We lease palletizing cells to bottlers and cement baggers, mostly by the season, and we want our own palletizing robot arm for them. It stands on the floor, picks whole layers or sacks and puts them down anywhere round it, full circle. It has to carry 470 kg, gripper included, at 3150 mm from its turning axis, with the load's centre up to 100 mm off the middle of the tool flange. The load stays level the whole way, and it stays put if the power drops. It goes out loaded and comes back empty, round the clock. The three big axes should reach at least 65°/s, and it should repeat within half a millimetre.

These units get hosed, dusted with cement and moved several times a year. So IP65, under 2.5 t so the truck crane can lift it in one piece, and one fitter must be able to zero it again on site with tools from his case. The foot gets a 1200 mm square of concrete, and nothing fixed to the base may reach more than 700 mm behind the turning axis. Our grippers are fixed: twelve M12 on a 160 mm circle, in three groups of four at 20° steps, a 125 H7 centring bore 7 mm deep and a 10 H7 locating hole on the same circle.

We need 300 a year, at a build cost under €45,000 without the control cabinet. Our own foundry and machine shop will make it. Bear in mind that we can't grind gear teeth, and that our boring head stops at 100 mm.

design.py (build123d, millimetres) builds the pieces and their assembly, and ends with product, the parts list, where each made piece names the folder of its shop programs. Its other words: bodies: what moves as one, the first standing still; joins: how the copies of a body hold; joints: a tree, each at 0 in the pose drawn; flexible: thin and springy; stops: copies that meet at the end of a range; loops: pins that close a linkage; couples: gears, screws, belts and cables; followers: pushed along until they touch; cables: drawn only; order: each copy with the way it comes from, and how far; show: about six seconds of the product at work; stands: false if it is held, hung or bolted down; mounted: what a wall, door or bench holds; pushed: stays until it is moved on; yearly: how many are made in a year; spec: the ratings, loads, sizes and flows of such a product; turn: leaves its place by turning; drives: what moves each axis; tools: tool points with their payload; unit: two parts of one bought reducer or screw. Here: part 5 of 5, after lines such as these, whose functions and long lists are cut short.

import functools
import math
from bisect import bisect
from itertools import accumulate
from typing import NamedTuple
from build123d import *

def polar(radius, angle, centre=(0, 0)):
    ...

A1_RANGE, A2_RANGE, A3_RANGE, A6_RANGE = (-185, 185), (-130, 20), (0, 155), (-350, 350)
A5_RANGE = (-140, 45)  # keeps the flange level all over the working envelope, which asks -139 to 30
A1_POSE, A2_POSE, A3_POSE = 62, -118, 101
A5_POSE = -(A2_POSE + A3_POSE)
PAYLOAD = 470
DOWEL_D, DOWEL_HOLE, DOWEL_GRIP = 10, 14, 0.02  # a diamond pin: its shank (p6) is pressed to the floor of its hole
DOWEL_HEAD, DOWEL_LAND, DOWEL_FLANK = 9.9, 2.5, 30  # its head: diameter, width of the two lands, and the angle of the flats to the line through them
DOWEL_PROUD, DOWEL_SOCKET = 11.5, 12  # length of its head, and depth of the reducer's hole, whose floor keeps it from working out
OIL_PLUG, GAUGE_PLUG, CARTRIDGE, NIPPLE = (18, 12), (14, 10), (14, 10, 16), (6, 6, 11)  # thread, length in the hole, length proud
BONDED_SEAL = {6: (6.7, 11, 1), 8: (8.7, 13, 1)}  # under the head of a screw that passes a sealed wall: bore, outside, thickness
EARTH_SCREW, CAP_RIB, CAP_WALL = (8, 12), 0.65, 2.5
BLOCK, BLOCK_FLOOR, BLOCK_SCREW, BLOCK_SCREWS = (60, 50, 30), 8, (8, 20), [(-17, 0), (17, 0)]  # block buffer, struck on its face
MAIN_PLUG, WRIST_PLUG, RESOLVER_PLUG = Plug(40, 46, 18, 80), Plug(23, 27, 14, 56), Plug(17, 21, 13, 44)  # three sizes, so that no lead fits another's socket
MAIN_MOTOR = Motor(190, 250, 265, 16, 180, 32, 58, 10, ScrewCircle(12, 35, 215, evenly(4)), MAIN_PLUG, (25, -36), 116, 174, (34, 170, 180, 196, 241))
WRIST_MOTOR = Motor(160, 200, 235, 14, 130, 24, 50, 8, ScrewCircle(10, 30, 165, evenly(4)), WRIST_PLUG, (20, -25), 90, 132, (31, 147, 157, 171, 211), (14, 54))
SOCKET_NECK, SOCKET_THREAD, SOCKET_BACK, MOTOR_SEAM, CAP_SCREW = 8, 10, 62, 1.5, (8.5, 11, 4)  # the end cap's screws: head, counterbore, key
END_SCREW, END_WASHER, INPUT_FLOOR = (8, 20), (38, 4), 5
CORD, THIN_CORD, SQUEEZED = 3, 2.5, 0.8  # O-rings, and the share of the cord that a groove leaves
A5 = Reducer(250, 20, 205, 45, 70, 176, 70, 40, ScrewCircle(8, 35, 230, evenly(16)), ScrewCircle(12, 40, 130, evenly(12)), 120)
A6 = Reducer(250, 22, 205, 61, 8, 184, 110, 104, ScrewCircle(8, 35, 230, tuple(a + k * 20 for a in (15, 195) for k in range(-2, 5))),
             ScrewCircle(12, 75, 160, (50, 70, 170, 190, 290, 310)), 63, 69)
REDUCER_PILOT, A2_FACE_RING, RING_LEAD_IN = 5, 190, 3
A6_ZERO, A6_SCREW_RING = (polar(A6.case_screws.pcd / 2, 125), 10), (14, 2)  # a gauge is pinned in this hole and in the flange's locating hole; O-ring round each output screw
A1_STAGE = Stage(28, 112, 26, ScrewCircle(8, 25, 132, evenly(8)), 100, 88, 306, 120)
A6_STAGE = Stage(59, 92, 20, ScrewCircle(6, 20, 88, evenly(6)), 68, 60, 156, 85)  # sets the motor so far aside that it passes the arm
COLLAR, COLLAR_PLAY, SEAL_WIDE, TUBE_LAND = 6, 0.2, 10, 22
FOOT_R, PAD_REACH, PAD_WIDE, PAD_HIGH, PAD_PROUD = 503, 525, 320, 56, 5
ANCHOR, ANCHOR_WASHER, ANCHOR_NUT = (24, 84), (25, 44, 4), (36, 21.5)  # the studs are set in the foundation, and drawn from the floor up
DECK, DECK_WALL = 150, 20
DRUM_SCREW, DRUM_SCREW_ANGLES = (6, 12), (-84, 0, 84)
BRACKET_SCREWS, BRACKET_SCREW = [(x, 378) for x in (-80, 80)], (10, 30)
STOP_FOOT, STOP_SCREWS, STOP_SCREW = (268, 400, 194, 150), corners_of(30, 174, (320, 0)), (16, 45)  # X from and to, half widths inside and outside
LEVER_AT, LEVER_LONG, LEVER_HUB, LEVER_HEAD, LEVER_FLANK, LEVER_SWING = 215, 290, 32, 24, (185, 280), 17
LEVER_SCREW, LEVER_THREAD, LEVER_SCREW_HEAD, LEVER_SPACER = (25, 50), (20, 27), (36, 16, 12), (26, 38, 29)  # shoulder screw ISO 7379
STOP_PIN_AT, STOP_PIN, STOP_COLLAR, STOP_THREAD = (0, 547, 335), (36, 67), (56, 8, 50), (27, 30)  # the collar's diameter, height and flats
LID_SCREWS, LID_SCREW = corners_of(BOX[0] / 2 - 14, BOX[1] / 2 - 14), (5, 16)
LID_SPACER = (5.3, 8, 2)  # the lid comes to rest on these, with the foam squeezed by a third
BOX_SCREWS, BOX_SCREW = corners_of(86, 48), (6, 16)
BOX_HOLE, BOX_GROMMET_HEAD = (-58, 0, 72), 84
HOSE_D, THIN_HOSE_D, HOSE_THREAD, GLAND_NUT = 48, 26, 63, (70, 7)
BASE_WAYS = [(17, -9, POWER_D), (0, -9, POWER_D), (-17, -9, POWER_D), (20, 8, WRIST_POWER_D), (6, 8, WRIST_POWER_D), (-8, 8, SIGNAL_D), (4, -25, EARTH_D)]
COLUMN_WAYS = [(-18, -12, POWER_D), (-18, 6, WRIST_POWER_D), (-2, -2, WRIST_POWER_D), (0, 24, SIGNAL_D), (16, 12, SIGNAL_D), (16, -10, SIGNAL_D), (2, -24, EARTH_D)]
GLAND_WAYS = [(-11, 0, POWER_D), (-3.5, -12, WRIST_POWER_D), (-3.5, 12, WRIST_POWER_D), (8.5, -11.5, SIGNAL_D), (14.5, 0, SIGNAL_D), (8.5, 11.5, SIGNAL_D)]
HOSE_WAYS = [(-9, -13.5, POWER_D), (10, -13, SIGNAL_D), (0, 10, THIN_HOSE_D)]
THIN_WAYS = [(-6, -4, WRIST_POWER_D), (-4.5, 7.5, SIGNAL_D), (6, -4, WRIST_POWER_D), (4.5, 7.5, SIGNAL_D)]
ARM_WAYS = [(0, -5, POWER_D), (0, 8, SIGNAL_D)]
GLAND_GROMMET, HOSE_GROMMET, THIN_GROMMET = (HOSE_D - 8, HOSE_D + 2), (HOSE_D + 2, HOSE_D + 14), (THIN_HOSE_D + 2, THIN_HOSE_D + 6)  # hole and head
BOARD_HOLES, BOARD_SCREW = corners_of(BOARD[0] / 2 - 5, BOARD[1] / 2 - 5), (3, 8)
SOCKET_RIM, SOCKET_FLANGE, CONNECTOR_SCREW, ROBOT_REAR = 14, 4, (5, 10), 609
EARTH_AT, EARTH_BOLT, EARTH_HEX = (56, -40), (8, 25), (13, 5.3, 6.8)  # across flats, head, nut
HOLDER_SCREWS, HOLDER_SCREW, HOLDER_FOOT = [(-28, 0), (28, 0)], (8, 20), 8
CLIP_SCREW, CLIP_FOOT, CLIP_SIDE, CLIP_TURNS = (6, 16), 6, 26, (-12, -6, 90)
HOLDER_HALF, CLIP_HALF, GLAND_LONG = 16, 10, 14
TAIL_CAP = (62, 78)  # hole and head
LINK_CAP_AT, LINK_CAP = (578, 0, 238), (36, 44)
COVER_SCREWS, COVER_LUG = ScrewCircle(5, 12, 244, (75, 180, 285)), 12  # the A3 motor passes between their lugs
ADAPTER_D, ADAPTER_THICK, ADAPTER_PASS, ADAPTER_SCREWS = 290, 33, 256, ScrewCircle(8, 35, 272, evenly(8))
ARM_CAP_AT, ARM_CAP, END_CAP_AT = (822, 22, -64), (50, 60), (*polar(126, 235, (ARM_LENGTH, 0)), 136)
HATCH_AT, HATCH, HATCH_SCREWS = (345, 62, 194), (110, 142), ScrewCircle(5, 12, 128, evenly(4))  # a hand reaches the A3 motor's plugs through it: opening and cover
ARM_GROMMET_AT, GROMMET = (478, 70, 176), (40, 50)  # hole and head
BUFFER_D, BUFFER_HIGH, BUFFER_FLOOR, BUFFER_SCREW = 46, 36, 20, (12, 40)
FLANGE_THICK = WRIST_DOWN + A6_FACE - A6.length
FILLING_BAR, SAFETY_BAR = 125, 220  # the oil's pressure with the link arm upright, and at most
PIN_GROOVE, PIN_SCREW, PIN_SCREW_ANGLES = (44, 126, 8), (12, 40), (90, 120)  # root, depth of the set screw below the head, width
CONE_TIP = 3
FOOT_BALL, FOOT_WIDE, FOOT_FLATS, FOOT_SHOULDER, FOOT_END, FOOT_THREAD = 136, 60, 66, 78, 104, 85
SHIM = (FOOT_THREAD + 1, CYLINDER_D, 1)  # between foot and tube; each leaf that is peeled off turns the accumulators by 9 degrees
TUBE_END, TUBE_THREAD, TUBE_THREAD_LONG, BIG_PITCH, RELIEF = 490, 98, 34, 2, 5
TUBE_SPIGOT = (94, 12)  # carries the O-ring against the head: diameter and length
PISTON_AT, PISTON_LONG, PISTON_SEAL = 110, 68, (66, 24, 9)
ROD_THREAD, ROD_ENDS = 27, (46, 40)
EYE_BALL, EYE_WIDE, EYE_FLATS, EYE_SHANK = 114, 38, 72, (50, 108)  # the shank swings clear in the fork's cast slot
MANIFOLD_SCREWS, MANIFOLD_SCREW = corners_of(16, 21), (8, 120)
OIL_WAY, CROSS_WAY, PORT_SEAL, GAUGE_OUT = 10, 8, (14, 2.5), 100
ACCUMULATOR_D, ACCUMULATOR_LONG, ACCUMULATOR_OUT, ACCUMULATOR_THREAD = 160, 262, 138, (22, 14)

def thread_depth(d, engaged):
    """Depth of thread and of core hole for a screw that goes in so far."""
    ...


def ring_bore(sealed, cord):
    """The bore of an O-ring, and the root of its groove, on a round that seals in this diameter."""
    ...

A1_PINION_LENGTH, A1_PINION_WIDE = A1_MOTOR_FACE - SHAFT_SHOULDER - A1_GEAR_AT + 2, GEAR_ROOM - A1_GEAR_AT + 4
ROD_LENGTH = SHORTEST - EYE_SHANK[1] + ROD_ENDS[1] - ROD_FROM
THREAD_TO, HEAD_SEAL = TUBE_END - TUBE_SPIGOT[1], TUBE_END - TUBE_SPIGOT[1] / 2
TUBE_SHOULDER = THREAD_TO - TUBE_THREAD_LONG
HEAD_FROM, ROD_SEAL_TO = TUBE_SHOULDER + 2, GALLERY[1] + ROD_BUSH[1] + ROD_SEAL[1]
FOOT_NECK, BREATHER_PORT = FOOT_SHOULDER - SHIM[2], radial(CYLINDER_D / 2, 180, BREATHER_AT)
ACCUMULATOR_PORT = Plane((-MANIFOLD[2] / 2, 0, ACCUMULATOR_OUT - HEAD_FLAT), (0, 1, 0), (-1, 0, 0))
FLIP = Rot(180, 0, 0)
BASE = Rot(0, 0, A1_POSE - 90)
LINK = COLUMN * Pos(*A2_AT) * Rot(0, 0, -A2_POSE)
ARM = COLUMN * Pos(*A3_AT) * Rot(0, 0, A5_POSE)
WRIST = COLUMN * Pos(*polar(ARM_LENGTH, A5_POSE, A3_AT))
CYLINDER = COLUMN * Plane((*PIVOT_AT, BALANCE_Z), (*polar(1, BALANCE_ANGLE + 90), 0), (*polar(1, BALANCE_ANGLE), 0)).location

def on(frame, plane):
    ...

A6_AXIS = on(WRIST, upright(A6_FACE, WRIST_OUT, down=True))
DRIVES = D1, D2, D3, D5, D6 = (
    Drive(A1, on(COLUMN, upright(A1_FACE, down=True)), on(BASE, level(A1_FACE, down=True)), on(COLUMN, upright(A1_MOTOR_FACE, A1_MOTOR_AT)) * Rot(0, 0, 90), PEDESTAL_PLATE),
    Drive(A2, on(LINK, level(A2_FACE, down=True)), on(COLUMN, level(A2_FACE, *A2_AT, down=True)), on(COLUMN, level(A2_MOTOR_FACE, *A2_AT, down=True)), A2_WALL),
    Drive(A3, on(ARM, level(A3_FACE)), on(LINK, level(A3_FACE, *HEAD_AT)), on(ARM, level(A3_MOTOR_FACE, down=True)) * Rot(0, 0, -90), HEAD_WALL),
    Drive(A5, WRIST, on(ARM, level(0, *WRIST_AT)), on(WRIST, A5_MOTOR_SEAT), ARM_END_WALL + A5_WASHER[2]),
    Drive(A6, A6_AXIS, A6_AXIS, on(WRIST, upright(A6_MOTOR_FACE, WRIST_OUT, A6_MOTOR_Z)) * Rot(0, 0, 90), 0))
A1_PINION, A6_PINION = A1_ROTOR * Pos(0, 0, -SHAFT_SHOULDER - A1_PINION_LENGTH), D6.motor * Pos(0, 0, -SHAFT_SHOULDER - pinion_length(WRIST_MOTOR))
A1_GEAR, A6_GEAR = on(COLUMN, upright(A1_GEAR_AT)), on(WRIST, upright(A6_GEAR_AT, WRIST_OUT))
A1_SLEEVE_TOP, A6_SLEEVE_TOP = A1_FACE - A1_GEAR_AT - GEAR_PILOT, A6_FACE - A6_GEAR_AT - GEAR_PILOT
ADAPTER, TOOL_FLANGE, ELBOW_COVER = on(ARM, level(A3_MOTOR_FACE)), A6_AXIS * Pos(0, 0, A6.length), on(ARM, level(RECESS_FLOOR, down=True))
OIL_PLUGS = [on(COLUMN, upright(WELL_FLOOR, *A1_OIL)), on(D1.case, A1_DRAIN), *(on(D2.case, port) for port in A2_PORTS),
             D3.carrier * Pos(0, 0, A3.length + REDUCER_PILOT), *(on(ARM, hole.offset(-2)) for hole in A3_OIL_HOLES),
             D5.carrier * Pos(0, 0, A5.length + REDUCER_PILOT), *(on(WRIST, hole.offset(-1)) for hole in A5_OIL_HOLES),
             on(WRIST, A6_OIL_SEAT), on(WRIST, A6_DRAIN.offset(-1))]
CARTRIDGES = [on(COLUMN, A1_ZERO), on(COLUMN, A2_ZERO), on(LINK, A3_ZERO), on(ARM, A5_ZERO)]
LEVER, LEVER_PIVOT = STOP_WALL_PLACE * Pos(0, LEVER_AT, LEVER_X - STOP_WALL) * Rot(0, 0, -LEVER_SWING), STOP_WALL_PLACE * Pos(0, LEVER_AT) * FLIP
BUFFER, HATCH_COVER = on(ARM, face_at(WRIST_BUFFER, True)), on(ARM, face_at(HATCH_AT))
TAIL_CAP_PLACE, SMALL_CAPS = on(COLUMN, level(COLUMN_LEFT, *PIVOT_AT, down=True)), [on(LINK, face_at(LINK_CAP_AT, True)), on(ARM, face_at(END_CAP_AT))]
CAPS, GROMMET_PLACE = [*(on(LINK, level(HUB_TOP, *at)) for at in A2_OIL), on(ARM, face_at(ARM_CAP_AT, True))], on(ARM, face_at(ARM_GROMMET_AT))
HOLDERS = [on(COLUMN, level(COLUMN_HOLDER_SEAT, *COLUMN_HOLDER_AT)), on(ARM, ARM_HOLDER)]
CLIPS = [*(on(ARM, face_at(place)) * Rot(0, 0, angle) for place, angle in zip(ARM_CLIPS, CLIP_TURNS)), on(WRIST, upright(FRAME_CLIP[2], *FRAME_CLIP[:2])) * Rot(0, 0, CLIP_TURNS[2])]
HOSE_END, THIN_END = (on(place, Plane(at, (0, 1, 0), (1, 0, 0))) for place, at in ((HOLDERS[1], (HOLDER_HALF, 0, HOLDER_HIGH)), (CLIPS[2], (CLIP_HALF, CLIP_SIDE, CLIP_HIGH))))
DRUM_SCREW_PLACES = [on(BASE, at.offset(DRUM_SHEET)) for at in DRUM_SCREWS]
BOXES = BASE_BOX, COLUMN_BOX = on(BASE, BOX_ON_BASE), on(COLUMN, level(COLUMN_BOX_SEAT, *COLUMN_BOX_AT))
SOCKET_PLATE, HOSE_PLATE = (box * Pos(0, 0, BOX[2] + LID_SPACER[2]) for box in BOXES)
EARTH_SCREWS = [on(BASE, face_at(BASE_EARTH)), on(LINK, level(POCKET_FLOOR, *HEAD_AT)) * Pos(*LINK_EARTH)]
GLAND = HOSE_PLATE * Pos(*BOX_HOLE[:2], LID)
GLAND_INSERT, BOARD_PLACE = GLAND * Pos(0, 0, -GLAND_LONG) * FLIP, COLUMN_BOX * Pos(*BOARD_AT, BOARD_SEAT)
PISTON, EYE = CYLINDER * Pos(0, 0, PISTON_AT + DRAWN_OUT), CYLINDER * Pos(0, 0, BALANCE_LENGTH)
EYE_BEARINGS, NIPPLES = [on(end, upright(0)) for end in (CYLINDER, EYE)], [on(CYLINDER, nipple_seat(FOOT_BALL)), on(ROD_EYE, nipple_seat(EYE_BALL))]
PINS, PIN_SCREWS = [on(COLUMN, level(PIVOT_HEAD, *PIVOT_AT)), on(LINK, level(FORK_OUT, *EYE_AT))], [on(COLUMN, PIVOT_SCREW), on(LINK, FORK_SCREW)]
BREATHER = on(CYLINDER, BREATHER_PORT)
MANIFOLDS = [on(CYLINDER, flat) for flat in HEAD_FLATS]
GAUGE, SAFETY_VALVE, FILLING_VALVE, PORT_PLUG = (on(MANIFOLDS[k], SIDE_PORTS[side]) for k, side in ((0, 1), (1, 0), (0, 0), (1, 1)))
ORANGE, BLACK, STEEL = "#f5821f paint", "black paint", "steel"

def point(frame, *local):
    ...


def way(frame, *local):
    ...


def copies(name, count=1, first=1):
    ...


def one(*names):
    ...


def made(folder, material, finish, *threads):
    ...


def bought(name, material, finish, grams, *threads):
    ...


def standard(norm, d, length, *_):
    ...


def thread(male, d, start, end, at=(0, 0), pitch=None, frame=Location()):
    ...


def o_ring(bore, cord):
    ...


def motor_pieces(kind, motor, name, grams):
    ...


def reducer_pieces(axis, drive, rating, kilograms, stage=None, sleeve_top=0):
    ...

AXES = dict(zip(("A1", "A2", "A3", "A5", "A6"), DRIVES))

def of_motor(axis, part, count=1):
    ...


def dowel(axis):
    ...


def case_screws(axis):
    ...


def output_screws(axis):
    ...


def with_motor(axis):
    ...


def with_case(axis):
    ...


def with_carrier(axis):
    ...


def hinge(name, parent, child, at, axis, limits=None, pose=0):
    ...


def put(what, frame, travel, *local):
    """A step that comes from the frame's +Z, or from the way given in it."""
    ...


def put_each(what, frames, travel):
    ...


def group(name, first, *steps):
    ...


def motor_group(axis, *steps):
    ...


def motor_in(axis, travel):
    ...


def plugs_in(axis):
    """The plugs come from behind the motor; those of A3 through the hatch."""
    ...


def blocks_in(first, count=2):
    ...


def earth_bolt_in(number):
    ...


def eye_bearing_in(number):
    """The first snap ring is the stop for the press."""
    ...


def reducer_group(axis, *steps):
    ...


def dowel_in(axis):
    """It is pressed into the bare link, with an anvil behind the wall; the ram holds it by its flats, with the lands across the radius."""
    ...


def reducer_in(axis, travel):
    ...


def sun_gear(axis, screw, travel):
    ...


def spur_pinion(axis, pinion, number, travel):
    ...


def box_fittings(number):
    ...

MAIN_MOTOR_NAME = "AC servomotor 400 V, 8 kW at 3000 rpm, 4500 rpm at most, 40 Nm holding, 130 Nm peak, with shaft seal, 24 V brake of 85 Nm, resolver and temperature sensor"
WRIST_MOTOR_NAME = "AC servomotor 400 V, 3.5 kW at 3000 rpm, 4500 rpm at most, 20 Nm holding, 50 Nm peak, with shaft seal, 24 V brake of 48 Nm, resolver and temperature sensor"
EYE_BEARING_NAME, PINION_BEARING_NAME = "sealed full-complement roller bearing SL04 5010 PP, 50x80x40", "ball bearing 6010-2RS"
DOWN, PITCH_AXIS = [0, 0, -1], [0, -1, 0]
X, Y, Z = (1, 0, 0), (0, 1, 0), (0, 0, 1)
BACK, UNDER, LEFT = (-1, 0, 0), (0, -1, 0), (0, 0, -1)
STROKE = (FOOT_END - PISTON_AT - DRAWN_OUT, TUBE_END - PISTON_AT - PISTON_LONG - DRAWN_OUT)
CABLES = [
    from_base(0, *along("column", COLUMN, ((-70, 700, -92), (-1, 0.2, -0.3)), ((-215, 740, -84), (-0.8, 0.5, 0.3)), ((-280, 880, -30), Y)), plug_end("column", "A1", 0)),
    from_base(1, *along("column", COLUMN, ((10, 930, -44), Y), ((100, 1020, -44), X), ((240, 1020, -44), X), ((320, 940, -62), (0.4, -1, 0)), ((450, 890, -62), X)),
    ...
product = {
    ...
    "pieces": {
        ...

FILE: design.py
        "Stop cheek": made("stop_cheek", "structural steel S355", BLACK),
        "Stop lever": made("stop_lever", "structural steel S355", "zinc steel"),
        "Stop pin": made("stop_pin", "alloy steel 42CrMo4", "zinc steel", thread(True, STOP_THREAD[0], -RELIEF, -STOP_THREAD[1])),
        "Tool flange": made("tool_flange", "alloy steel 42CrMo4", "nickel"),
        "Motor adapter": made("motor_adapter", "aluminium 6061-T6", "aluminium"),
        "A1 pinion": made("a1_pinion", "case-hardening steel 16MnCr5", STEEL),
        "A6 pinion": made("a6_pinion", "case-hardening steel 16MnCr5", STEEL),
        "A1 centre gear": made("a1_centre_gear", "case-hardening steel 16MnCr5", STEEL),
        "A6 centre gear": made("a6_centre_gear", "case-hardening steel 16MnCr5", STEEL),
        "A1 cable tube": made("a1_cable_tube", "steel C45", STEEL),
        "A6 cable tube": made("a6_cable_tube", "steel C45", STEEL),
        "End washer": made("end_washer", "mild steel S235", STEEL),
        "Cylinder foot": made("cylinder_foot", "steel C45", "zinc steel", thread(True, FOOT_THREAD, FOOT_NECK + RELIEF, FOOT_END, pitch=BIG_PITCH)),
        "Cylinder tube": made("cylinder_tube", "structural steel S355", BLACK, thread(False, FOOT_THREAD, FOOT_SHOULDER, FOOT_END + 2, pitch=BIG_PITCH),
                              thread(True, TUBE_THREAD, TUBE_SHOULDER + RELIEF, THREAD_TO, pitch=BIG_PITCH)),
        "Cylinder head": made("cylinder_head", "steel C45", BLACK, thread(False, TUBE_THREAD, HEAD_FROM, THREAD_TO + 1 - RELIEF, pitch=BIG_PITCH)),
        "Piston": made("piston", "cast iron", "cast iron", thread(False, ROD_THREAD, PISTON_LONG, PISTON_LONG - thread_depth(ROD_THREAD, ROD_ENDS[0])[0])),
        "Piston rod": made("piston_rod", "alloy steel 42CrMo4", "chrome", thread(True, ROD_THREAD, 0, ROD_ENDS[0] - RELIEF),
                           thread(True, ROD_THREAD, ROD_LENGTH - ROD_ENDS[1] + RELIEF, ROD_LENGTH)),

        "Rod eye": made("rod_eye", "steel C45", BLACK, thread(False, ROD_THREAD, EYE_SHANK[1], EYE_SHANK[1] - thread_depth(ROD_THREAD, ROD_ENDS[1])[0])),
        "Balance pin": made("balance_pin", "alloy steel 42CrMo4", "zinc steel"),
        "Bearing spacer": made("bearing_spacer", "steel C45", "zinc steel"),
        "Fork sleeve": made("fork_sleeve", "steel C45", "zinc steel"),
        "Manifold": made("manifold", "steel C45", BLACK),
        "Box bracket": made("box_bracket", "mild steel S235", "zinc steel"),
        "Terminal box": made("terminal_box", "aluminium A356", BLACK),
        "Box gasket": made("box_gasket", "foam", "black rubber"),
        "Socket plate": made("socket_plate", "mild steel S235", "zinc steel"),
        "Hose plate": made("hose_plate", "mild steel S235", BLACK),
        "Resolver board": made("resolver_board", "FR4", "green"),
        **motor_pieces("Main", MAIN_MOTOR, MAIN_MOTOR_NAME, (9200, 13600, 12600, 3500, 400, 300)),
        **motor_pieces("Wrist", WRIST_MOTOR, WRIST_MOTOR_NAME, (5700, 6050, 4700, 2000, 250, 200)),
        **reducer_pieces("A1", D1, "8800 Nm", (52, 105, 52, 11, 5, 0.3), A1_STAGE, A1_SLEEVE_TOP),
        **reducer_pieces("A2", D2, "11000 Nm, main bearings for a moment of 30 kNm", (46, 92, 44, 3, 5, 0.3)),
        **reducer_pieces("A3", D3, "8000 Nm", (16, 40, 18, 0.5, 2, 0.15)),
        **reducer_pieces("A5", D5, "2000 Nm", (6, 12, 6, 0.35, 0.7, 0.05)),
        **reducer_pieces("A6", D6, "1000 Nm", (4.8, 6.3, 2.2, 2.8, 0.4, 0.05), A6_STAGE, A6_SLEEVE_TOP),
        **{f"{axis} tube seal": bought(f"radial shaft seal {stage.tube_d}x{stage.seal_d}x{SEAL_WIDE}", "rubber FKM", "black rubber", grams)
           for axis, stage, grams in (("A1", A1_STAGE, 60), ("A6", A6_STAGE, 35))},
        **{name: standard("ISO4762", *size) for name, size in {
            "A1 gear screw": A1_STAGE.screws, "A6 gear screw": A6_STAGE.screws, "End screw": END_SCREW, "Adapter screw": ADAPTER_SCREWS, "Buffer screw": BUFFER_SCREW,
            "Manifold screw": MANIFOLD_SCREW, "Bracket screw": BRACKET_SCREW, "Box screw": BOX_SCREW, "Lid screw": LID_SCREW, "Connector screw": CONNECTOR_SCREW,
            "Board screw": BOARD_SCREW, "Block screw": BLOCK_SCREW, "Stop screw": STOP_SCREW, "Holder screw": HOLDER_SCREW, "Clip screw": CLIP_SCREW, "Earth screw": EARTH_SCREW}.items()},
        "A6 case screw": {**standard("ISO4762", *A6.case_screws), "finish": "zinc steel"},
        "Drum screw": {**standard("ISO7380", *DRUM_SCREW), "finish": "zinc steel"},
        "Cover screw": {**standard("ISO7380", *COVER_SCREWS), "finish": ORANGE},
        "Hatch screw": {**standard("ISO7380", *HATCH_SCREWS), "finish": ORANGE},
        "Lever screw": bought("shoulder screw ISO 7379, {}x{}, M{}, class 12.9".format(*LEVER_SCREW, LEVER_THREAD[0]), STEEL, "blackened steel", 360, thread(True, LEVER_THREAD[0], -RELIEF, -LEVER_THREAD[1])),
        "Lever spacer": bought("spacer sleeve {}x{}x{}".format(*LEVER_SPACER), STEEL, "zinc steel", 135),
        "Anchor stud": bought(f"chemical anchor stud M{ANCHOR[0]}, set 210 deep, drawn above the floor", STEEL, "zinc steel", 280, thread(True, ANCHOR[0], PAD_HIGH - 10, ANCHOR[1], pitch=3)),
        "Anchor washer": {"bought": f"ISO7089 M{ANCHOR[0]}"},
        "Anchor nut": {"bought": f"ISO4032 M{ANCHOR[0]}"},
        "Earth bolt": standard("ISO4017", *EARTH_BOLT),
        "Earth nut": {"bought": f"ISO4032 M{EARTH_BOLT[0]}"},
        "Dowel": bought(f"diamond locating pin, hardened, shank {DOWEL_D} p6 x {DOWEL_HOLE}, head {DOWEL_HEAD} x {DOWEL_PROUD}", STEEL, STEEL, 13),
        "Port O-ring": o_ring(*PORT_SEAL),
        "Flange O-ring": o_ring(*A6_SCREW_RING),
        "Head O-ring": o_ring(ring_bore(TUBE_SPIGOT[0], THIN_CORD), THIN_CORD),
        "Adapter O-ring": o_ring(ring_bore(ADAPTER_D, CORD), CORD),
        "A2 face O-ring": o_ring(A2_FACE_RING, CORD),
        **{f"{axis} tube O-ring": o_ring(ring_bore(AXES[axis].reducer.hollow, THIN_CORD), THIN_CORD) for axis in ("A1", "A6")},
        **{f"Bonded seal M{d}": bought("bonded seal {}x{}x{}, steel with an NBR lip".format(*size), STEEL, "zinc steel", grams) for (d, size), grams in zip(BONDED_SEAL.items(), (0.4, 0.5))},
        "A5 output washer": {"bought": f"ISO7089 M{A5.output_screws.d}"},
        "Lid spacer": bought("spacer ring {}x{}x{}".format(*LID_SPACER), STEEL, "zinc steel", 0.5),
        "Pin set screw": bought("set screw with cone point ISO 4027 M{}x{}".format(*PIN_SCREW), STEEL, "blackened steel", 27, thread(True, PIN_SCREW[0], 0, (PIN_SCREW[0] - CONE_TIP) / 2 - PIN_SCREW[1])),
        "Snap ring": {**bought("snap ring WRE 80", "spring steel", "blackened steel", 20), "flexible": True},
        "Shim": bought("laminated shim {}x{}x{}, leaves of 0.05".format(*SHIM), "stainless steel", "stainless steel", 16),
        "Breather": bought("breather M14x1.5 taper, with 10 um filter and splash cap, 100 l/min", "stainless steel", "stainless steel", 70, thread(True, GAUGE_PLUG[0], 0, -GAUGE_PLUG[1])),
        "Grease nipple": bought("grease nipple DIN 71412 A M6", STEEL, "zinc steel", 3, thread(True, NIPPLE[0], 0, -NIPPLE[1])),
        "Oil plug": bought("magnetic oil plug DIN 906 M18x1.5", STEEL, "blackened steel", 18, thread(True, OIL_PLUG[0], 0, -OIL_PLUG[1])),
        "Port plug": bought("screw plug DIN 906 M14x1.5", STEEL, "zinc steel", 10, thread(True, GAUGE_PLUG[0], 0, -GAUGE_PLUG[1])),
        "Zeroing cartridge": bought("gauge cartridge M14x1.5 with sprung feeler, for a zeroing probe", STEEL, "blackened steel", 40, thread(True, CARTRIDGE[0], 0, -CARTRIDGE[1])),
        "Buffer": bought("polyurethane stop buffer 46 x 36 with steel base", "TPU", "black plastic", 110),
        "Block buffer": bought("polyurethane block buffer {}x{}x{} with steel base and strike plate".format(*BLOCK), "TPU", "black plastic", 260),
        "Large cap": bought(f"sealing cap {TAIL_CAP[0]}", "rubber NBR", "black rubber", 28),
        "Cap": bought(f"sealing cap {ARM_CAP[0]}", "rubber NBR", "black rubber", 18),
        "Small cap": bought(f"sealing cap {LINK_CAP[0]}", "rubber NBR", "black rubber", 11),
        **{f"{name} grommet": bought(f"slit cable grommet {hole} for {len(ways)} cables", "rubber NBR", "black rubber", grams)
           for name, hole, ways, grams in (("Base", BOX_HOLE[2], BASE_WAYS, 60), ("Column", BOX_HOLE[2], COLUMN_WAYS, 65), ("Arm", GROMMET[0], ARM_WAYS, 18),
                                           ("Gland", GLAND_GROMMET[0], GLAND_WAYS, 16), ("Hose", HOSE_GROMMET[0], HOSE_WAYS, 22), ("Wrist", THIN_GROMMET[0], THIN_WAYS, 7))},
        "Rod bush": bought("bronze bush 40x50x20, bore E7, H7 once pressed in", "bronze", "bronze", 120),
        "Pinion bearing inner ring": bought(PINION_BEARING_NAME, STEEL, STEEL, 110),
        "Pinion bearing outer ring": bought(PINION_BEARING_NAME, STEEL, STEEL, 150),
        "Rod seal": bought("hydraulic rod seal 40x48x7, 400 bar", "TPU", "black rubber", 6),
        "Wiper": bought("rod wiper 40x48x5", "rubber NBR", "black rubber", 4),
        "Piston seal": bought("hydraulic piston seal 80x66x8, 400 bar", "TPU", "black rubber", 16),
        "Eye bearing inner ring": bought(EYE_BEARING_NAME, STEEL, STEEL, 460),
        "Eye bearing outer ring": bought(EYE_BEARING_NAME, STEEL, STEEL, 300),
        "Accumulator": bought("nitrogen diaphragm accumulator 2.8 l, 250 bar, with port seal", STEEL, BLACK, 8000, thread(True, ACCUMULATOR_THREAD[0], 0, -ACCUMULATOR_THREAD[1])),
        "Pressure gauge": bought("pressure gauge 63 mm, 315 bar, with port seal", "stainless steel", "stainless steel", 200, thread(True, GAUGE_PLUG[0], 0, -GAUGE_PLUG[1])),
        "Safety valve": bought(f"safety valve {SAFETY_BAR} bar, with port seal", STEEL, "zinc steel", 100, thread(True, GAUGE_PLUG[0], 0, -GAUGE_PLUG[1])),
        "Filling valve": bought("self-closing filling coupling, 400 bar, with port seal and cap", STEEL, "zinc steel", 70, thread(True, GAUGE_PLUG[0], 0, -GAUGE_PLUG[1])),
        **{name: bought(f"keyed angled plug M{plug.thread}, IP67, {rating}", "zinc", BLACK, grams, thread(False, plug.thread, 0, SOCKET_THREAD + 1)) for name, plug, rating, grams in (
            ("Motor plug", MAIN_PLUG, "630 V 70 A", 400), ("Wrist plug", WRIST_PLUG, "630 V 30 A", 110), ("Resolver plug", RESOLVER_PLUG, "8 signal contacts, 60 V 3 A", 50))},
        "Motor connector": bought("heavy-duty connector with flange seal and hood, 690 V 70 A, 5 motors and brakes", "aluminium", "grey paint", 900),
        "Data connector": bought("data connector with flange seal and hood, 24 V and bus", "aluminium", "grey paint", 150),
        "Hose gland": bought(f"hose fitting M63x1.5 with seal, for a corrugated hose {HOSE_D}", "PA6", "black plastic", 90, thread(True, HOSE_THREAD, 0, -GLAND_LONG, pitch=1.5)),
        "Gland nut": bought("lock nut M63x1.5", "brass", "nickel", 55, thread(False, HOSE_THREAD, 0, GLAND_NUT[1], pitch=1.5)),
        "Hose holder": bought(f"holder for a corrugated hose {HOSE_D}", "PA6", "black plastic", 100),
        "Hose clip": bought(f"clip for a corrugated hose {THIN_HOSE_D}", "PA6", "black plastic", 15),
    },
    "bodies": {
        "base": one("Base frame"),
        "stop lever": one("Stop lever"),
        "column": one("Rotating column", "Stop pin", "A1 tube seal", "Pinion bearing outer ring", "Large cap", "Eye bearing inner ring", "Balance pin", "Pin set screw", "A2 face O-ring",
                      "Column grommet", "Hose plate", "Resolver board", "Hose gland", "Gland nut", "Gland grommet", "Hose holder")
        + ["Terminal box-2", "Box gasket-2", "Earth bolt-2", "Earth nut-2", "Bonded seal M8-10"] + with_case("A1") + with_motor("A1") + with_carrier("A2") + with_motor("A2")
        + [copy for name in ("Box screw", "Bonded seal M6", "Lid screw", "Lid spacer", "Block screw") for copy in copies(name, 4, 5)] + copies("Board screw", 4) + copies("Block buffer", 2, 3)
        + [copy for name in ("Holder screw", "Oil plug", "Zeroing cartridge", "Bearing spacer") for copy in copies(name, 2)],
        "link arm": one("Link arm", "Small cap", "Fork sleeve") + with_case("A2") + with_carrier("A3") + copies("Oil plug", 3, 3) + copies("Cap", 2)
        + ["Eye bearing inner ring-2", "Bearing spacer-3", "Balance pin-2", "Pin set screw-2", "Earth screw-2", "Zeroing cartridge-3"],
        "arm": one("Arm", "Elbow cover", "Hatch cover", "Motor adapter", "Adapter O-ring", "Arm grommet", "Hose grommet", "Buffer", "Buffer screw") + with_case("A3") + with_motor("A3")
        + with_carrier("A5") + copies("Cover screw", 3) + copies("Hatch screw", 4) + copies("Adapter screw", 8) + copies("Bonded seal M8", 8) + copies("A5 output washer", 12)
        + copies("Block buffer", 3, 5) + copies("Block screw", 6, 9) + copies("Holder screw", 2, 3) + copies("Hose clip", 2) + copies("Clip screw", 2) + copies("Oil plug", 3, 6)
        + ["Zeroing cartridge-4", "Cap-3", "Small cap-2", "Hose holder-2"],
        "wrist": one("Swing frame", "A6 tube seal", "Wrist grommet") + with_case("A5") + with_motor("A5") + with_case("A6") + with_motor("A6") + copies("Oil plug", 4, 9)
        + ["Hose clip-3", "Clip screw-3"],
        "flange": one("Tool flange", "A6 cable tube", "A6 tube O-ring") + with_carrier("A6") + copies("Flange O-ring", 6),
        "A1 input": one("A1 reducer input", "A1 centre gear") + copies("A1 gear screw", 8),
        "A6 input": one("A6 reducer input", "A6 centre gear") + copies("A6 gear screw", 6),
        "A1 rotor": of_motor("A1", "rotor") + one("A1 pinion", "Pinion bearing inner ring", "End washer", "End screw"),
        "A2 rotor": of_motor("A2", "rotor") + ["A2 reducer input-1", "End screw-3"],
        "A3 rotor": of_motor("A3", "rotor") + ["A3 reducer input-1", "End screw-4"],
        "A5 rotor": of_motor("A5", "rotor") + ["A5 reducer input-1", "End screw-5"],
        "A6 rotor": of_motor("A6", "rotor") + ["A6 pinion-1", "End washer-2", "End screw-2"],
        "cylinder": one("Cylinder foot", "Cylinder tube", "Cylinder head", "Rod bush", "Rod seal", "Wiper", "Head O-ring", "Eye bearing outer ring", "Grease nipple", "Pressure gauge", "Safety valve",
                        "Filling valve", "Port plug", "Breather", "Shim") + copies("Snap ring", 2) + copies("Manifold", 2) + copies("Port O-ring", 2) + copies("Manifold screw", 8) + copies("Accumulator", 2),
        "rod": one("Piston rod", "Piston", "Piston seal", "Rod eye") + ["Eye bearing outer ring-2", "Grease nipple-2"] + copies("Snap ring", 2, 3),
    },
    "joins": [[*pair, "press"] for pair in (
        *((*dowel(axis), link) for axis, link in zip(AXES, one("Base frame", "Rotating column", "Link arm", "Arm", "Tool flange"))),
        ("A1 tube seal-1", "Rotating column-1"), ("A6 tube seal-1", "Swing frame-1"), ("Wiper-1", "Cylinder head-1"), ("Rod bush-1", "Cylinder head-1"),
        ("Pinion bearing inner ring-1", "A1 pinion-1"), ("Eye bearing outer ring-1", "Cylinder foot-1"), ("Eye bearing outer ring-2", "Rod eye-1"),
        ("Large cap-1", "Rotating column-1"), ("Cap-1", "Link arm-1"), ("Cap-2", "Link arm-1"), ("Small cap-1", "Link arm-1"), ("Cap-3", "Arm-1"), ("Small cap-2", "Arm-1"),
        ("Base grommet-1", "Terminal box-1"), ("Column grommet-1", "Terminal box-2"), ("Arm grommet-1", "Arm-1"),
        ("Gland grommet-1", "Hose gland-1"), ("Hose grommet-1", "Hose holder-2"), ("Wrist grommet-1", "Hose clip-3"))]
    + [["Stop wall-1", "Stop foot-1", "weld"], *([cheek, plate, "weld"] for cheek in copies("Stop cheek", 2) for plate in one("Stop foot", "Stop wall"))],
    # Ranges are the controller's. Buffers meet just beyond them: A1 at -187 and 187, A2 at -132 and 22 (the piston would end at 27), A3 at -3 and 158, A5 at -142 and 79.
    # A drive's peak presses a block buffer with 50 to 90 kN, which its abutment takes. After a run into one at speed, buffer, stop pin and lever are renewed.
    "joints": [
        hinge("A1", "base", "column", D1.case, DOWN, A1_RANGE, A1_POSE),
        hinge("A2", "column", "link arm", D2.case, PITCH_AXIS, A2_RANGE, A2_POSE),
        hinge("A3", "link arm", "arm", D3.case, PITCH_AXIS, A3_RANGE, A3_POSE),
        hinge("A5", "arm", "wrist", D5.case, PITCH_AXIS, A5_RANGE, A5_POSE),
        hinge("A6", "wrist", "flange", D6.case, DOWN, A6_RANGE),
        hinge("A1 input", "column", "A1 input", A1_GEAR, DOWN),
        hinge("A6 input", "wrist", "A6 input", A6_GEAR, DOWN),
        hinge("A1 rotor", "column", "A1 rotor", D1.motor, DOWN),
        hinge("A2 rotor", "column", "A2 rotor", D2.motor, PITCH_AXIS),
        hinge("A3 rotor", "arm", "A3 rotor", D3.motor, PITCH_AXIS),
        hinge("A5 rotor", "wrist", "A5 rotor", D5.motor, PITCH_AXIS),
        hinge("A6 rotor", "wrist", "A6 rotor", D6.motor, DOWN),
        hinge("cylinder pivot", "column", "cylinder", CYLINDER, PITCH_AXIS),
        hinge("stop lever", "base", "stop lever", LEVER, way(LEVER), (0, 2 * LEVER_SWING)),
        {"name": "piston", "type": "slide", "on": "cylinder", "moves": "rod", "at": point(PISTON), "axis": way(CYLINDER), "range": list(STROKE)},
    ],
    # Counterbalance: leaning either way draws the rod out and drives up to 1.1 l of oil into the two accumulators, from FILLING_BAR to about 170 bar.
    "stops": [*({"joint": "piston", "at": end, "between": one("Piston", name)} for end, name in zip(STROKE, ("Cylinder foot", "Cylinder head"))),
              *({"joint": "stop lever", "at": 2 * LEVER_SWING * k, "between": ["Stop lever-1", f"Block buffer-{k + 1}"]} for k in range(2))],
    "followers": [{"joint": "stop lever", "between": one("Stop lever", "Stop pin"), "pushed": True}],
    "loops": [{"between": ["rod", "link arm"], "at": point(EYE), "axis": PITCH_AXIS}],
    "couples": [
        *({"follows": follower, "drive": axis, "ratio": sense * AXES[axis].reducer.ratio, "between": one(f"{axis} reducer input", f"{axis} reducer {part}"), "unit": True}
          for axis, follower, sense, part in (("A1", "A1 input", -1, "gears"), ("A2", "A2 rotor", -1, "case"), ("A3", "A3 rotor", -1, "gears"), ("A5", "A5 rotor", -1, "gears"),
                                              ("A6", "A6 input", 1, "gears"))),
        *({"follows": f"{axis} rotor", "drive": f"{axis} input", "ratio": -stage.wheel / stage.pinion, "between": one(f"{axis} pinion", f"{axis} centre gear")}
          for axis, stage in (("A1", A1_STAGE), ("A6", A6_STAGE))),
    ],
    # Rated is the motor's holding torque x ratio x 0.85 rounded down, or the reducer's rating where that is less. A2's is without the counterbalance.
    "drives": [{"joint": axis, "by": of_motor(axis, "stator") + of_motor(axis, "rotor"), "rated": rated, "peak": peak, "speed": speed, "brake": True}
               for axis, rated, peak, speed in (("A1", 7000, 17000, 84), ("A2", 9000, 25000, 78), ("A3", 8000, 20000, 73), ("A5", 2000, 5000, 151), ("A6", 1000, 2500, 177))],
    "tools": [{"on": "Tool flange-1", "at": point(TOOL_FLANGE, 0, 0, FLANGE_THICK), "payload_kg": PAYLOAD}],
    # Supply: the controller's cabinet gives each motor three phases from a 600 V link (main motors 20 A, 60 A peak; wrist motors 9 A, 25 A peak),
    # 24 V 1 A for each brake, and 24 V 0.5 A for the resolver board. Its stop button cuts the drives in two channels and drops the brakes.
    # Motor connector (70 A): five leads with phases, earth and brake pair run unbroken to the power plugs (70 A main, 30 A wrist); those of A3, A5 and A6 through the hose.
    # Data connector: 24 V and bus to the resolver board. Each motor's resolver has its own amplifier there (7 V, 8 kHz), and all are sampled together with 16 bits.
    # The first earth bolt takes the 16 mm2 bonding conductor. A lead goes on to the base frame, up A1 to the second bolt, and beside the hose to the link arm;
    # the motors' earth cores bond column, arm and wrist. Grommets seal the hoses at the resolver box, on the arm and at the wrist.
    # Fuses and motor protection are in the cabinet, and the board has its own of 0.5 A. There is no fan: the motors give their heat to the castings.
    # The leads through A1 are made for torsion. Those inside a hose are drawn only where they leave it
    "cables": CABLES,
    # The base frame gets its reducer on a stand. Cables are laid as the links go together. At the end each reducer is filled through one plug until the oil
    # shows at another or its quantity is in, and the counterbalance through its coupling.
    "order": [
        group("A1 tube", "A1 cable tube-1", put("A1 tube O-ring-1", BASE, A1_STAGE.tube_length)),
        reducer_group("A1", put("A1 centre gear-1", A1_GEAR, 20), put(copies("A1 gear screw", 8), A1_GEAR, 50), put("Oil plug-2", OIL_PLUGS[1], 20)),
        group("base", "Base frame-1", dowel_in("A1"), put("@A1 tube", BASE, 30), put("@A1 reducer", BASE, 330), put(output_screws("A1"), D1.carrier, 90)),
        {"put": ["@base"]},
        put("Box bracket-1", BASE, 40),
        put(copies("Bracket screw", 2), BASE, 40),
        put("Terminal box-1", BASE_BOX, 40),
        put("Earth screw-1", EARTH_SCREWS[0], 20),
        *box_fittings(0),
        group("sockets", "Socket plate-1", put(one("Motor connector", "Data connector"), SOCKET_PLATE, 30), put(copies("Connector screw", 8), SOCKET_PLATE, 20),
              *earth_bolt_in(1)),
        put("@sockets", SOCKET_PLATE, 40),
        put(copies("Lid screw", 4), SOCKET_PLATE, 30),
        group("column", "Rotating column-1", dowel_in("A2"), put("A1 tube seal-1", D1.case, 100), put("Stop pin-1", D1.case, 40)),
        put("@column", BASE, 200),
        *({"put": [copy for copy, place in zip(case_screws("A1"), D1.case_screws()) if side * (BASE.inverse() * place).position.X > 0],
           "path": [way(D1.case, 0, 0, 70), way(BASE, side * PAD_REACH, 0, 0)]} for side in (1, -1)),
        group("stop frame", "Stop foot-1", put("Stop wall-1", BASE, 20), put(copies("Stop cheek", 2), BASE, 20)),
        group("A1 stop", "@stop frame", *blocks_in(1), *(put(copy, LEVER_PIVOT, 110) for copy in one("Lever spacer", "Stop lever", "Lever screw"))),
        put("@A1 stop", BASE, 260, *X),
        {"put": copies("Stop screw", 4), "path": [way(BASE, 0, 0, 60), way(BASE, 260, 0, 0)]},
        put("Drum front-1", BASE, 500, *UNDER),
        put("Drum rear-1", BASE, 500, *Y),
        *put_each(copies("Drum screw", 6), DRUM_SCREW_PLACES, 20),
        put("Oil plug-1", OIL_PLUGS[0], 30),
        group("A1 pinion", "A1 pinion-1", put(one("Pinion bearing inner ring", "Pinion bearing outer ring"), A1_PINION, A1_PINION_LENGTH)),
        motor_group("A1", *spur_pinion("A1", "@A1 pinion", 1, A1_PINION_LENGTH)),
        *motor_in("A1", 600),

        *blocks_in(3),
        reducer_group("A2", put(copies("Oil plug", 2, 3), OIL_PLUGS[2], 20), put("A2 face O-ring-1", D2.carrier, 20)),
        group("link arm", "Link arm-1", dowel_in("A3"), *reducer_in("A2", 120), put(copies("Cap", 2), CAPS[0], 20), put("Small cap-1", SMALL_CAPS[0], 20)),
        put("@link arm", LINK, 300),
        put(output_screws("A2"), D2.carrier, 90),
        motor_group("A2", *sun_gear("A2", "End screw-3", 240)),
        *motor_in("A2", 500),

        motor_group("A3", *sun_gear("A3", "End screw-4", 30)),
        group("adapter", "Motor adapter-1", put("Adapter O-ring-1", ADAPTER * FLIP, 20)),
        reducer_group("A3", put("Oil plug-5", OIL_PLUGS[4], 20)),

        group("arm", "Arm-1", dowel_in("A5"), put("@adapter", ADAPTER, 80), put(copies("Bonded seal M8", 8), ADAPTER, 60), put(copies("Adapter screw", 8), ADAPTER, 80), *reducer_in("A3", 60),
              *motor_in("A3", 420), put("Elbow cover-1", ELBOW_COVER, 90), put(copies("Cover screw", 3), ELBOW_COVER, 20), put("Cap-3", CAPS[2], 20), put("Arm grommet-1", GROMMET_PLACE, 20),
              put("Small cap-2", SMALL_CAPS[1], 20), *put_each(copies("Oil plug", 2, 6), OIL_PLUGS[5:], 20), *blocks_in(5, 3), put("Buffer-1", BUFFER, 20), put("Buffer screw-1", BUFFER, 60)),
        put("@arm", ARM, 200, *LEFT),
        put(output_screws("A3") + ["Earth screw-2"], D3.carrier, 70),

        group("A6 tube", "A6 cable tube-1", put("A6 tube O-ring-1", A6_GEAR, A6_STAGE.tube_length)),
        group("flange", "Tool flange-1", dowel_in("A6"), put(copies("Flange O-ring", 6), A6_GEAR, 10)),
        reducer_group("A6", put("@A6 tube", A6_AXIS, 170), put("@flange", A6_AXIS, 30), put(output_screws("A6"), A6_GEAR, 90),
                      put("A6 centre gear-1", A6_GEAR, 60), put(copies("A6 gear screw", 6), A6_GEAR, 40)),
        reducer_group("A5", put("Oil plug-8", OIL_PLUGS[7], 20)),
        motor_group("A6", *spur_pinion("A6", "A6 pinion-1", 2, 70)),
        motor_group("A5", *sun_gear("A5", "End screw-5", 40)),
        group("wrist", "Swing frame-1", put("A6 tube seal-1", A6_AXIS, 160), *reducer_in("A6", 180), *reducer_in("A5", 70), *motor_in("A6", 90), *motor_in("A5", 90),
              *put_each(copies("Oil plug", 4, 9), OIL_PLUGS[8:], 20)),
        put("@wrist", WRIST, 200, *LEFT),
        put(copies("A5 output washer", 12), D5.carrier, 60),
        put(output_screws("A5"), D5.carrier, 60),

        put("Terminal box-2", COLUMN_BOX, 30),
        *box_fittings(1),
        put("Resolver board-1", COLUMN_BOX, 90),
        put(copies("Board screw", 4), COLUMN_BOX, 90),
        group("hose plate", "Hose plate-1", put("Hose gland-1", GLAND, 30), put("Gland nut-1", GLAND_INSERT, 30), put("Gland grommet-1", GLAND_INSERT, 20), *earth_bolt_in(2)),
        put("@hose plate", HOSE_PLATE, 30),
        put(copies("Lid screw", 4, 5), HOSE_PLATE, 30),
        put("Large cap-1", TAIL_CAP_PLACE, 20),

        group("piston", "Piston rod-1", put("Piston-1", PISTON * FLIP, 70), put("Piston seal-1", PISTON * FLIP, 40)),
        group("cylinder head", "Cylinder head-1", put("Rod seal-1", CYLINDER * FLIP, 110), put("Rod bush-1", CYLINDER * FLIP, 100), put("Wiper-1", CYLINDER, 20)),
        group("counterbalance", "Cylinder foot-1", put("Shim-1", CYLINDER, 40), put("Cylinder tube-1", CYLINDER, 40), put("Head O-ring-1", CYLINDER, 20), put("@piston", CYLINDER, 380),
              put("@cylinder head", CYLINDER, 260), put("Rod eye-1", CYLINDER, 60),
              *eye_bearing_in(1), *eye_bearing_in(2), put("Bearing spacer-1", PINS[0] * FLIP, 20), put("Breather-1", BREATHER, 20), *put_each(copies("Grease nipple", 2), NIPPLES, 20),
              *put_each(copies("Port O-ring", 2), MANIFOLDS, 10),
              *(step for k, place in enumerate(MANIFOLDS) for step in (
                  group(f"manifold {k + 1}", f"Manifold-{k + 1}", put(f"Accumulator-{k + 1}", on(place, ACCUMULATOR_PORT), 30)),
                  put(f"@manifold {k + 1}", place, 30), put(copies("Manifold screw", 4, 4 * k + 1), place, 130))),
              *put_each(one("Pressure gauge", "Safety valve", "Filling valve", "Port plug"), (GAUGE, SAFETY_VALVE, FILLING_VALVE, PORT_PLUG), 20)),
        put("Bearing spacer-3", PINS[1], 120),
        {"put": ["@counterbalance"], "turn": {"at": point(EYE), "axis": PITCH_AXIS, "angle": 12}, "path": [way(CYLINDER * Rot(0, -12, 0), 0, 0, -160), way(CYLINDER, 0, 300, 0)]},
        *put_each(["Bearing spacer-2", "Fork sleeve-1"], PINS, 70),
        *put_each(copies("Balance pin", 2), PINS, 160),
        *put_each(copies("Pin set screw", 2), PIN_SCREWS, 60),

        *put_each(copies("Zeroing cartridge", 4), CARTRIDGES, 75),
        *(step for axis in AXES for step in plugs_in(axis)),
        put("Hatch cover-1", HATCH_COVER, 20),
        put(copies("Hatch screw", 4), HATCH_COVER, 20),
        *put_each(copies("Hose holder", 2), HOLDERS, 20),
        put("Hose grommet-1", HOSE_END, 20),
        *(put(copies("Holder screw", 2, 2 * k + 1), place, 30) for k, place in enumerate(HOLDERS)),
        group("wrist clip", "Hose clip-3", put("Wrist grommet-1", THIN_END, 20)),
        *put_each([*copies("Hose clip", 2), "@wrist clip"], CLIPS, 20),
        *put_each(copies("Clip screw", 3), CLIPS, 30),
        *({"put": copies(name, 2, 2 * k + 1), "path": [[0, 0, DECK], way(BASE, *polar(500, 90 * k - 90), 0)]} for name in ("Anchor stud", "Anchor washer", "Anchor nut") for k in range(4)),
    ],
    "show": [
        {"move": {"A1": -45, "A2": 76, "A3": 4, "A5": -80, "A6": 0}, "seconds": 1.4},
        {"move": {"A1": -45, "A2": 40, "A3": -14, "A5": -26, "A6": 0}, "seconds": 0.9},
        {"move": {"A1": 60, "A2": 48, "A3": -36, "A5": -12, "A6": 105}, "seconds": 1.5},
        {"move": {"A1": 60, "A2": 80, "A3": -22, "A5": -58, "A6": 105}, "seconds": 0.9},
        {"move": {"A1": 0, "A2": 0, "A3": 0, "A5": 0, "A6": 0}, "seconds": 1.4},
    ],
    "stands": False,
    "mounted": one("Base frame") + copies("Anchor stud", 8),
    "spec": {"grams": 2150000, "ip": 65, "mates": [["Tool flange-1", "PCD 160"]], "loads": [{"in": "Cylinder tube-1", "bar": SAFETY_BAR}]},
}
